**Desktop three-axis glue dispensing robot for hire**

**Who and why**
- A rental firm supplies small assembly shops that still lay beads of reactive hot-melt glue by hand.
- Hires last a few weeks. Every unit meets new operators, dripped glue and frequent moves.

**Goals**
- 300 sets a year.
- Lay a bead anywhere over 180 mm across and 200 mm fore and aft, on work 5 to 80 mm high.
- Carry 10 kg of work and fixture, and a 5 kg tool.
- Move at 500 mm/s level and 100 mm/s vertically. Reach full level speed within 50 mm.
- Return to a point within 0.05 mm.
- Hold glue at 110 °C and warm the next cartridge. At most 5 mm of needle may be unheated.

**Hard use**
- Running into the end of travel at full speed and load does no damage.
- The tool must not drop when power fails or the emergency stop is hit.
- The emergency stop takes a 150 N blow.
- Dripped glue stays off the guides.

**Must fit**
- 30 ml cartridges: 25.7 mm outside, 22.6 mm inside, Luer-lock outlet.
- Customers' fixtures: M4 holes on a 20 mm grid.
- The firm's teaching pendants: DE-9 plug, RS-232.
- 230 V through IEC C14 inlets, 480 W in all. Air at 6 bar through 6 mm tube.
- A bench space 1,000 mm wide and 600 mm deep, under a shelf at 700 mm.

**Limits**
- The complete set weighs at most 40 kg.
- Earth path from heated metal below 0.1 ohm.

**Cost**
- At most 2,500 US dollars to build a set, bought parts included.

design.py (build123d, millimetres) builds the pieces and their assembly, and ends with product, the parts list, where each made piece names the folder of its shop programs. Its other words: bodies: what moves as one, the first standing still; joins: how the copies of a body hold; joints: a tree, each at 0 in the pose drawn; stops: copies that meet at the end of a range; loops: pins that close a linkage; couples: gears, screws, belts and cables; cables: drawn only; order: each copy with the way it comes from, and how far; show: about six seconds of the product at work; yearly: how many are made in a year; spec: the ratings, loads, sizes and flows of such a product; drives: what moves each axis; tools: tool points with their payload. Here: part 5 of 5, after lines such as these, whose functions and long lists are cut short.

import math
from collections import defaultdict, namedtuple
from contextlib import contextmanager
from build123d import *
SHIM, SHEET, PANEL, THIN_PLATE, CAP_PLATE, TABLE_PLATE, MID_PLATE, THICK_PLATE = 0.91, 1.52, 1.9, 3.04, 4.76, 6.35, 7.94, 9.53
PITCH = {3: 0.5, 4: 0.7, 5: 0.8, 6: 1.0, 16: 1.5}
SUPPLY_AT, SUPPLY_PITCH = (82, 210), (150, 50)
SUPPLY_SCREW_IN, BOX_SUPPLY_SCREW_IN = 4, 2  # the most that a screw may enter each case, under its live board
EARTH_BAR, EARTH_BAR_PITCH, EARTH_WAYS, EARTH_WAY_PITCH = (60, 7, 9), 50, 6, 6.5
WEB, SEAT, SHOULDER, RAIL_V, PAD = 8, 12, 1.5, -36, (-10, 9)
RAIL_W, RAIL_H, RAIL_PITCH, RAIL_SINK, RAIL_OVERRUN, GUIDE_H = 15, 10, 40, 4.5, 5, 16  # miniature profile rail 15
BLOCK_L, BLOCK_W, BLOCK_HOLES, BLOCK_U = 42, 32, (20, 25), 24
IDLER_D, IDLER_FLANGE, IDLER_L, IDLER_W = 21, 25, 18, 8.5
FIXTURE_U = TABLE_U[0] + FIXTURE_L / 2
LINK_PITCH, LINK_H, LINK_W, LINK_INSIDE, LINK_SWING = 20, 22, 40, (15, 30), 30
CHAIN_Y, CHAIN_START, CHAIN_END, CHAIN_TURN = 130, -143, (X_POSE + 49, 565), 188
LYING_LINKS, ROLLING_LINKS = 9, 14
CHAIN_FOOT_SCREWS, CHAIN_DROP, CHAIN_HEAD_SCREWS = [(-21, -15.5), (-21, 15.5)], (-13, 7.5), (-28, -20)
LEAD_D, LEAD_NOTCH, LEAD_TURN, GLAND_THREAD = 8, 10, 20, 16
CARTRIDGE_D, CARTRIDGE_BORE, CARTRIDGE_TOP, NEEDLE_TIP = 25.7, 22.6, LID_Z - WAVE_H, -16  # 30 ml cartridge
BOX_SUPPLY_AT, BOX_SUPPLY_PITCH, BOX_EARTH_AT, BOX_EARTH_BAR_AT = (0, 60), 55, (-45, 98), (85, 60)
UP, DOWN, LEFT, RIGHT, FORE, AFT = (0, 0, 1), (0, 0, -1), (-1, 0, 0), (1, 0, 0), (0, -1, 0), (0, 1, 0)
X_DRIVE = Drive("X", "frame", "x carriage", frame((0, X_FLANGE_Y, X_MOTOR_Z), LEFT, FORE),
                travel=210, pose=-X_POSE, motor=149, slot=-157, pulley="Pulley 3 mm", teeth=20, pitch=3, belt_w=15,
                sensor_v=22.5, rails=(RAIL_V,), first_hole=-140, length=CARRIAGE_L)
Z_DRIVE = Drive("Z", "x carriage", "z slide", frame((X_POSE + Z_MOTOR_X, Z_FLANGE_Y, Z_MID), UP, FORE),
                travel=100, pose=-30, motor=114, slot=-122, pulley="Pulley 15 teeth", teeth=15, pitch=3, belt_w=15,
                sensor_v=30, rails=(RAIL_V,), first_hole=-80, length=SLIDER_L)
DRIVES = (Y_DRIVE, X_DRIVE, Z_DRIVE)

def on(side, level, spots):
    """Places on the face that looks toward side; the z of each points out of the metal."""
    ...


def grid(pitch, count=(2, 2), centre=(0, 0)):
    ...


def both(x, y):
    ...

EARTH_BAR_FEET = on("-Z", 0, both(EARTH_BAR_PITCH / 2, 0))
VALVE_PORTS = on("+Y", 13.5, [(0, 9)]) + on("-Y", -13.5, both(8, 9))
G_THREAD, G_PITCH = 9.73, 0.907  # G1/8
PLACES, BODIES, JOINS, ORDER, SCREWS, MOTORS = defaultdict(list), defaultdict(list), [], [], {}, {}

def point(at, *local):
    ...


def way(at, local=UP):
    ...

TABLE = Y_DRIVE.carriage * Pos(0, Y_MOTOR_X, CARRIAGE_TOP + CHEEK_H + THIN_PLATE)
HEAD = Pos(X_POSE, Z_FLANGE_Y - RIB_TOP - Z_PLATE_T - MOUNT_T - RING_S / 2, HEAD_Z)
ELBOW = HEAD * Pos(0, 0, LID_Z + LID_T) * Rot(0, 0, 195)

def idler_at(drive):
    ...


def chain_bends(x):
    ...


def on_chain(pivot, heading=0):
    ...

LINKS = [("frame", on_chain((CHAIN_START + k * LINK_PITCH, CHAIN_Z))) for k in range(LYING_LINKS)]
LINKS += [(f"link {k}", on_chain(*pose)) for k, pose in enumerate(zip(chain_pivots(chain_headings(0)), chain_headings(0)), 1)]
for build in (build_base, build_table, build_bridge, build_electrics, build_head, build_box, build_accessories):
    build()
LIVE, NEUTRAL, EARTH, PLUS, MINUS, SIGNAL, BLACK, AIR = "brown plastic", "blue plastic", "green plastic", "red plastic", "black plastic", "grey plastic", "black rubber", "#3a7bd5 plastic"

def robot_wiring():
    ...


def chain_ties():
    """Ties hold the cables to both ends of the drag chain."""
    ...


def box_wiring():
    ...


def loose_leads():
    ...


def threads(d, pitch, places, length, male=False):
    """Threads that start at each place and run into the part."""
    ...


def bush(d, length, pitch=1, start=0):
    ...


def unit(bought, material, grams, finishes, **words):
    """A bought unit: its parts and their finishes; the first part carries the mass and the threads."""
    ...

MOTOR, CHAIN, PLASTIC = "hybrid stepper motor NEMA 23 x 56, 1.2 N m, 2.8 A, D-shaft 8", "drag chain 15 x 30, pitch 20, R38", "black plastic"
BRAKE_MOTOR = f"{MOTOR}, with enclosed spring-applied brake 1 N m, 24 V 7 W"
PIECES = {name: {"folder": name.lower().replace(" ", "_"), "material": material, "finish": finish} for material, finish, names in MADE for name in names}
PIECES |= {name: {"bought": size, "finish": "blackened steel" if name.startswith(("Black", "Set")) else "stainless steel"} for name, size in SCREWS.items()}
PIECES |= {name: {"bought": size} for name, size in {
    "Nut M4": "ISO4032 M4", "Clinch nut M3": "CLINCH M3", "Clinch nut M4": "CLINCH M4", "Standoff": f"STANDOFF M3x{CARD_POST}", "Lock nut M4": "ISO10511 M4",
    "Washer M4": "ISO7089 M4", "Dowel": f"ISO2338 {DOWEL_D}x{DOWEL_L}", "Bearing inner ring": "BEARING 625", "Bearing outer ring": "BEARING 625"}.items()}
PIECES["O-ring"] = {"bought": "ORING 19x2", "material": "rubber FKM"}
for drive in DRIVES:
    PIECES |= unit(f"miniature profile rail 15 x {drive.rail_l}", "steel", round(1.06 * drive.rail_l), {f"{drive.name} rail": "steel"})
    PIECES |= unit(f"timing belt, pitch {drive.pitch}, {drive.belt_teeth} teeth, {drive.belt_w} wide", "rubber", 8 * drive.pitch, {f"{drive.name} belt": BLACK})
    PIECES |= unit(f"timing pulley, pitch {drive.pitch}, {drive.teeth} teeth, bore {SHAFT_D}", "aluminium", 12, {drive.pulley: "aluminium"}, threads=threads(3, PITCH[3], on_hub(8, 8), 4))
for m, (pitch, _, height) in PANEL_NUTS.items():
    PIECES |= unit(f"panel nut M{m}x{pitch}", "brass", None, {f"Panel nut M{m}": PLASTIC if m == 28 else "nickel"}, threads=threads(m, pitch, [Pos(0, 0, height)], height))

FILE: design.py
for entry in (
    unit("guide block for miniature profile rail 15", "steel", 59, {"Guide block": "steel"}, threads=threads(3, PITCH[3], on("+Z", GUIDE_H, grid(BLOCK_HOLES)), 4)),
    unit(MOTOR, "steel", 685, {"Stepper motor": "blackened steel"}),
    unit(MOTOR, "steel", None, {"Motor shaft": "steel"}),
    unit(BRAKE_MOTOR, "steel", 1020, {"Brake motor": "blackened steel"}),
    unit(BRAKE_MOTOR, "steel", None, {"Brake motor shaft": "steel"}),
    unit("self-adhesive bumper strip 8 x 7, 24 long, 70 Shore A", "rubber", 2, {"Buffer": BLACK}),
    unit("round spacer 5.1 x 8 x 8", "aluminium", None, {"Bearing spacer": "aluminium"}),
    unit("slotted photo sensor 24 V NPN, slot 5", "PC", 4, {"Home sensor": PLASTIC}),
    unit(CHAIN, "PA6", 8, {"Chain link": PLASTIC}),
    unit(CHAIN, "PA6", 6, {"Chain foot": PLASTIC}),
    unit(CHAIN, "PA6", 10, {"Chain head": PLASTIC}, threads=threads(3, PITCH[3], on("-Z", -LINK_W / 2 - 0.5, [(-x, 0) for x in CHAIN_HEAD_SCREWS]), 5.5)),
    unit("screw-on rubber foot 30 x 15, M5", "rubber", 12, {"Foot": BLACK}),
    unit("toothed lock washer DIN 6797 A4.3", "steel", None, {"Toothed washer": "zinc steel"}),
    unit("large or penny washer ISO7093 M3, 9 x 0.8, zinc steel", "steel", None, {"Washer M3": "zinc steel"}),
    unit("grommet for hole 6.5, wall 8", "rubber", None, {"Sensor grommet": BLACK}),
    unit("grommet for hole 20, wall 1.5", "rubber", None, {"Z grommet": BLACK}),
    unit("grommet for hole 20, wall 3", "rubber", None, {"Base grommet": BLACK}),
    unit("grommet for hole 20, wall 4", "rubber", None, {"Upright grommet": BLACK}),
    unit("P-clip cable clamp 8 mm, M3", "stainless steel", 3, {"P-clip": "blackened steel"}),
    unit("brass cable gland M16 x 1.5, cable 5 to 9 mm, IP68", "brass", 26, {"Cable gland": "nickel"}, threads=bush(GLAND_THREAD, 6, PITCH[GLAND_THREAD])),
    unit("weld stud M4 x 12, ISO 13918 PT, AlMg3", "aluminium", None, {"Weld stud": "aluminium"}, threads=bush(4, 10.5, PITCH[4], 12)),
    unit("ring terminal M4, 1.5 mm2", "brass", 1, {"Earth tag": "tin"}),
    unit("bare ring terminal M4, DIN 46234 4-1, 0.5 to 1 mm2, nickel-plated", "copper", None, {"Heater earth tag": "nickel"}),
    unit("earth terminal bar, 6 ways, 2.5 mm2", "brass", 30, {"Earth bar": "nickel"}, threads=threads(4, PITCH[4], EARTH_BAR_FEET, EARTH_BAR[2])),
    unit("insulated push-on receptacle 4.8 x 0.8, spring clip, 1.5 mm2", "PA6", 1, {"Receptacle": "red plastic"}),
    unit("snap-in cable clip 6 mm, M3", "PA6", 1, {"Cable clip": "white plastic"}),
    unit("push button 19 mm, momentary, 24 V 2 A", "stainless steel", 20, {"Push button": "chrome"}, threads=bush(19, 16)),
    unit("push button 19 mm with ring, momentary, 24 V 2 A", "stainless steel", 20, {"Start button": "chrome", "Start button ring": PLASTIC}, threads=bush(19, 16)),
    unit("emergency stop button 16 mm, twist release, 2 NC, 250 V 5 A", "PA6", 20, {"Emergency stop": "#d8b48c plastic", "Emergency stop head": "#d0283c plastic"}, threads=bush(16, 10)),
    unit("rocker switch 31 x 25, snap-in, 250 V 16 A", "PA6", 14, {"Mains switch": PLASTIC, "Mains rocker": "#a01820 plastic"}),
    unit("rocker switch 28 x 15, snap-in, 250 V 10 A", "PA6", 8, {"Box mains switch": PLASTIC, "Box mains rocker": PLASTIC}),
    unit("rocker switch 21 x 16, snap-in, 250 V 6 A", "PA6", 5, {"Heat switch": PLASTIC, "Heat rocker": PLASTIC}),
    unit("impulse counter, 4 digits, snap-in, 24 V 0.3 W", "PC", 12, {"Shot counter": PLASTIC}),
    unit("toggle switch M6, changeover, 24 V 3 A", "PA6", 5, {"Mode switch": "nickel", "Mode switch lever": "#d0283c plastic"}, threads=bush(6, 7, 0.75, 6)),
    unit("D-sub socket DE-9", "steel", 7, {"Pendant socket": "nickel", "Pendant socket insert": "#4f9bb8 plastic"}),
    unit("IEC C14 inlet with fuse T3.15 A, snap-in for 1.5 mm, 250 V", "PA6", 16, {"Mains inlet": PLASTIC}),
    unit("IEC C14 inlet with fuse T3.15 A, snap-in for 2 mm, 250 V", "PA6", 16, {"Box mains inlet": PLASTIC}),
    unit("circular socket GX12, 3 pins", "zinc", 7, {"Trigger socket": "nickel"}, threads=bush(12, 12)),
    unit("circular plug GX12, 3 contacts", "zinc", 12, {"Trigger plug": "nickel"}),
    unit("circular socket M16, 5 female contacts, 250 V 5 A", "zinc", 11, {"Heater socket": "nickel"}, threads=bush(16, 12)),
    unit("circular plug M16, 5 shrouded pins, cable 6 to 8, 250 V 5 A", "zinc", 22, {"Heater plug": "nickel", "Heater plug insert": PLASTIC}),
    unit("fan 50 x 15, 24 V 2 W", "PBT", 25, {"Fan": PLASTIC}),
    unit("enclosed power supply 230 V to 24 V 200 W", "aluminium", 660, {"Power supply": "aluminium"}, threads=threads(4, PITCH[4], on("-Z", 0, grid(SUPPLY_PITCH)), SUPPLY_SCREW_IN)),
    unit("enclosed power supply 230 V to 24 V 25 W", "aluminium", 200, {"Box supply": "aluminium"}, threads=threads(3, PITCH[3], on("-Z", 0, both(BOX_SUPPLY_PITCH / 2, 0)), BOX_SUPPLY_SCREW_IN)),
    unit("microstep driver 20 to 50 V, 4.2 A peak", "aluminium", 230, {"Stepper driver": PLASTIC}),
    unit("mains filter 250 V 3 A", "steel", 60, {"Mains filter": "nickel"}),
    unit("press-on coil heater 36 x 54, 230 V 150 W, axial leads, with thermal fuse", "stainless steel", 70, {"Head heater": "stainless steel"}),
    unit("press-on coil heater 36 x 47, 230 V 50 W, axial leads, with thermocouple and thermal fuse", "stainless steel", 60, {"Preheater heater": "stainless steel"}),
    unit("thermocouple type K, 2 mm tip", "stainless steel", None, {"Thermocouple": "stainless steel"}),
    unit("wave spring washer for bearing 6001, 27.6 x 23 x 0.3, 40 N", "spring steel", None, {"Wave spring": "blackened steel"}),
    unit("hot-melt cartridge 30 ml, Luer-lock outlet", "aluminium", 50, {"Cartridge": "aluminium"}),
    unit("dispensing needle 20 G, hexagon Luer-lock hub", "stainless steel", 3, {"Needle": "stainless steel"}),
    unit("push-in elbow M5, tube 4, 150 C", "brass", 6, {"Air elbow": "blackened steel"}, threads=bush(5, 4, PITCH[5])),
    unit("temperature controller 48 x 48, 230 V, SSR output", "PC", 130,
         {"Temperature controller": PLASTIC, "Temperature controller display": "#202428 plastic", "Temperature controller keys": "#b8b8b4 plastic"}),
    unit("digital timer 48 x 48, 24 V", "PC", 110, {"Timer": "#d8d2c0 plastic", "Timer display": "#4a1418 plastic", "Timer keys": "#ece6d4 plastic"}),
    unit("push-on cover for 48 x 48 instruments", "PC", 5, {"Timer cover": "clear"}),
    unit("panel clip for 48 x 48 instruments", "PA6", 5, {"Instrument clip": "white plastic"}),
    unit("pilot lamp 16 mm, 24 V 0.5 W", "PC", 8, {"Alarm lamp": "#7a1020 plastic"}, threads=bush(16, 23)),
    unit("push button 22 mm, momentary, 24 V 3 A", "PA6", 35, {"Shot button": "chrome", "Shot button cap": "#0c7a50 plastic"}, threads=bush(22, 14)),
    unit("panel pressure gauge 40, 10 bar, tube 6", "steel", 60, {"Gauge": "chrome", "Gauge dial": "white plastic", "Gauge pointer": PLASTIC}, threads=bush(36, 20)),
    unit("panel air regulator 0.5 to 7 bar, tube 6", "zinc", 160, {"Regulator": PLASTIC}, threads=bush(28, 10, 1.5, 9)),
    unit("bulkhead union M12, tube 6 to 4", "brass", 18, {"Air outlet": "nickel", "Air outlet ring": "#1c2c9c plastic"}, threads=bush(12, 20)),
    unit("bulkhead union M12, tube 6", "brass", 18, {"Air inlet": "nickel"}, threads=bush(12, 20)),
    unit("panel vacuum ejector with needle valve and silencer, tube 6", "aluminium", 50, {"Ejector": "aluminium"}, threads=bush(6, 6, 0.75, 5)),
    unit("push-on knob 13, knurled stem 4", "ABS", 2, {"Ejector knob": PLASTIC}),
    unit("solenoid valve 3/2, G1/8, direct-acting, 24 V 3 W, with suppressor", "aluminium", 110, {"Solenoid valve": "aluminium"}, threads=threads(G_THREAD, G_PITCH, VALVE_PORTS, 8)),
    unit("push-in fitting G1/8, tube 6", "brass", 8, {"Push-in fitting": "nickel"}, threads=bush(G_THREAD, 6, G_PITCH)),
    unit("push-in swivel run tee G1/8, tube 6", "brass", 14, {"Push-in tee": "nickel"}, threads=bush(G_THREAD, 6, G_PITCH)),
    unit("solid-state relay 230 V 10 A", "PBT", 90, {"Solid-state relay": PLASTIC}),
    unit("strap handle 160", "PVC", 30, {"Strap": "#3a3836 plastic"}),
    unit("case of dispensing needles", "PS", 30, {"Needle case": "clear"}),
    unit("mains cord plug 250 V 10 A", "PVC", 35, {"Cord plug": PLASTIC}),
    unit("mains cord connector IEC C13, 250 V 10 A", "PVC", 30, {"Cord connector": PLASTIC}),
):
    PIECES |= entry

JOINTS, COUPLES, STOPS = [], [], []
for n, (drive, carriage) in enumerate(zip(DRIVES, ("Saddle-1", "X carriage-1", "Z slider-1")), 1):
    axis, sense = drive.name.lower(), sum(way(drive.at, RIGHT))
    ends = [sense * (end * drive.travel / 2 - drive.pose) for end in (-1, 1)]
    pulley, clamp = [next(label for label in BODIES[body] if label.startswith(name)) for body, name in ((f"{axis} rotor", "Pulley"), (drive.mover, "Belt clamp"))]
    JOINTS += [
        {"name": axis, "type": "slide", "on": drive.bed, "moves": drive.mover, "at": point(drive.carriage, 0, RAIL_V, SEAT + RAIL_H), "axis": way(drive.at, (sense, 0, 0)), "range": sorted(ends)},
        {"name": f"{axis} motor", "type": "hinge", "on": drive.bed, "moves": f"{axis} rotor", "at": point(drive.at, drive.motor, 0, 0), "axis": way(drive.at)},
        {"name": f"{axis} idler", "type": "hinge", "on": drive.bed, "moves": f"{axis} idler", "at": point(idler_at(drive), 0, 0, IDLER_W + IDLER_L / 2), "axis": way(drive.at)},
    ]
    STOPS += [{"joint": axis, "at": ends[k], "between": [carriage, f"Buffer-{2 * n - 1 + k}"]} for k in (0, 1)]
    COUPLES += [
        {"follows": f"{axis} motor", "drive": axis, "between": [pulley, clamp], "belt": f"{drive.name} belt-1", "ratio": -sense * 360 / (drive.teeth * drive.pitch)},
        {"follows": f"{axis} idler", "drive": f"{axis} motor", "between": [f"Idler-{n}", pulley], "belt": f"{drive.name} belt-1"},
    ]
for (before, _), (link, at), bend in zip(LINKS[LYING_LINKS - 1:], LINKS[LYING_LINKS:], chain_bends(0)):
    JOINTS.append({"name": link, "type": "hinge", "on": before, "moves": link, "at": point(at), "axis": way(at), "limp": True,
                   "range": [round(-bend - (before != "frame"), 2), round(LINK_SWING - bend, 2)]})


def traverse(start, end, seconds):
    count = math.ceil(abs(end - start) / 15)
    stations = [start + (end - start) * k / count for k in range(1, count + 1)]
    return [{"move": {"x": x} | {f"link {k}": round(now - drawn, 3) for k, (now, drawn) in enumerate(zip(chain_bends(x), chain_bends(0)), 1)},
             "seconds": seconds / count, "steady": True} for x in stations]


product = {
    "name": "Benchtop three-axis hot-melt dispensing robot",
    "yearly": 300,
    "pieces": PIECES,
    "bodies": dict(BODIES),
    "joins": JOINS,  # set screws, and the screws of drives and carriages, also take medium threadlocker
    "joints": JOINTS,
    "stops": STOPS,
    "couples": COUPLES,
    "loops": [{"between": [LINKS[-1][0], X_DRIVE.mover], "at": point(on_chain(CHAIN_END)), "axis": list(FORE)}],
    # 0.6 N m running and 1.2 N m holding torque at the pulley's pitch radius.
    # Without power the Z brake holds 140 N; slide, head and payload weigh 67 N.
    "drives": [{"joint": drive.name.lower(), "by": MOTORS[drive.name], "rated": int(600 / drive.pulley_r), "peak": int(1200 / drive.pulley_r), "speed": speed, "brake": drive is Z_DRIVE}
               for drive, speed in zip(DRIVES, (500, 500, 100))],
    # Work and fixture up to 95 high pass under the Z housing.
    "tools": [{"on": "Needle-1", "at": point(HEAD, 0, 0, NEEDLE_TIP), "payload_kg": 5}, {"on": "Table plate-1", "at": point(TABLE, FIXTURE_U, 0, TABLE_PLATE), "payload_kg": 10}],
    # Robot, 230 V 1 A: fused inlet, mains switch, mains filter, power supply. The incoming earth has the floor's stud to itself;
    # the earth bar gives supply, nose and rear panel one way each.
    # 24 V 8.3 A: power supply to the motion card and its 8 A fuse.
    # 24 V drive rail, 5 A: the card's relays K2 and K1, in series, to the three drivers. Each of the emergency stop's two contacts feeds one coil.
    # After a stop they stay open until the reset button is pressed: K2 then charges the drivers through a resistor, and K1 bridges it.
    # The card reads the drive rail, and so finds a welded contact.
    # 24 V control rail, fused 1 A: relay coils, brake, sensors, fan, and the regulator that gives 5 V 0.5 A to the processor.
    # Y motor, 2.8 A: rear driver, 5 mm four-core cable in the base.
    # X motor, 2.8 A: middle driver, 5 mm four-core cable up the left upright into the beam.
    # Z motor, 2.8 A: front driver, 5 mm four-core cable up the left upright and through the drag chain.
    # Z brake, 24 V 0.3 A: the card's brake output, fed through the stop; 2.4 mm two-core cable beside the Z motor's. It is lifted only while the drive rail is up.
    # Home sensors, 24 V 15 mA each: the card's home inputs, 2.4 mm three-core cables beside the motors'. No encoders.
    # Fan, 24 V 0.1 A, buttons, pendant socket (RS-232) and trigger socket: each to its own plug on the card.
    # Brake, trigger and stop have latching Micro-Fit plugs of 2, 3 and 4 pins; fan, sensors, step leads, pendant and buttons have XH plugs of 2 to 6.
    # The supply has a VH plug and the drive rail an NV plug, both for 10 A, of unlike pitch.
    # Dispenser box, 230 V 1 A: fused inlet, mains switch, heat switch, two controllers and relays, to the heater sockets.
    # The incoming earth has the floor's stud; the earth bar gives supply, front, rear, top and each heater one way.
    # Each heater's lead carries live, neutral, earth and the thermocouple. Its earth core is crimped in a tag that is screwed to the barrel,
    # or to the preheater's core; a wire between two more tags earths the preheater's block. Each coil's sheath grips bare, earthed aluminium.
    # 24 V 1 A: box supply to the lamps, through the controllers' alarm contacts, and to pin 1 of the trigger lead. It comes back on pin 2
    # while the stop is out, and feeds the timer; and on pin 3 for as long as the robot lays a bead.
    # Solenoid valve, 24 V 0.13 A, and shot counter: the mode switch feeds them from pin 3, or from the timer, which the shot button starts.
    # The stop shuts the valve either way. Shut, it joins the cartridge to the ejector, whose knob sets the suck-back.
    "cables": robot_wiring() + box_wiring() + loose_leads() + chain_ties(),
    "order": ORDER,
    "show": [
        {"move": {"z": 79, "y": 1}, "seconds": 0.9},
        *traverse(0, -150, 0.5),
        *traverse(-150, -105, 0.2),
        {"move": {"z": -19, "y": -123}, "seconds": 1.1},
        *traverse(-105, 0, 0.6),
        {"move": {"y": -203}, "seconds": 0.5, "steady": True},
        *traverse(0, -105, 0.6),
        {"move": {"y": -123}, "seconds": 0.5, "steady": True},
        {"move": {"z": 20, "y": -237}, "seconds": 0.5},
        *traverse(-105, 58, 0.5),
        *traverse(58, 0, 0.2),
        {"move": {"y": 0, "z": 0}, "seconds": 0.7},
    ],
    # The mass is an estimate: 28 kg for the robot and 5 kg for the dispenser box.
    "spec": {"grams": 33000, "volts": 230, "watts": 480, "hot": {"Head heater-1": 130, "Preheater heater-1": 110},
             # The air presses the cartridge's piston, and only glue leaves the needle
             "flows": [{"of": "air", "bar": 6, "in": point(ELBOW, 10, 0, 10), "out": point(HEAD, 0, 0, NEEDLE_TIP + 1), "bore": 0.5}]},
}
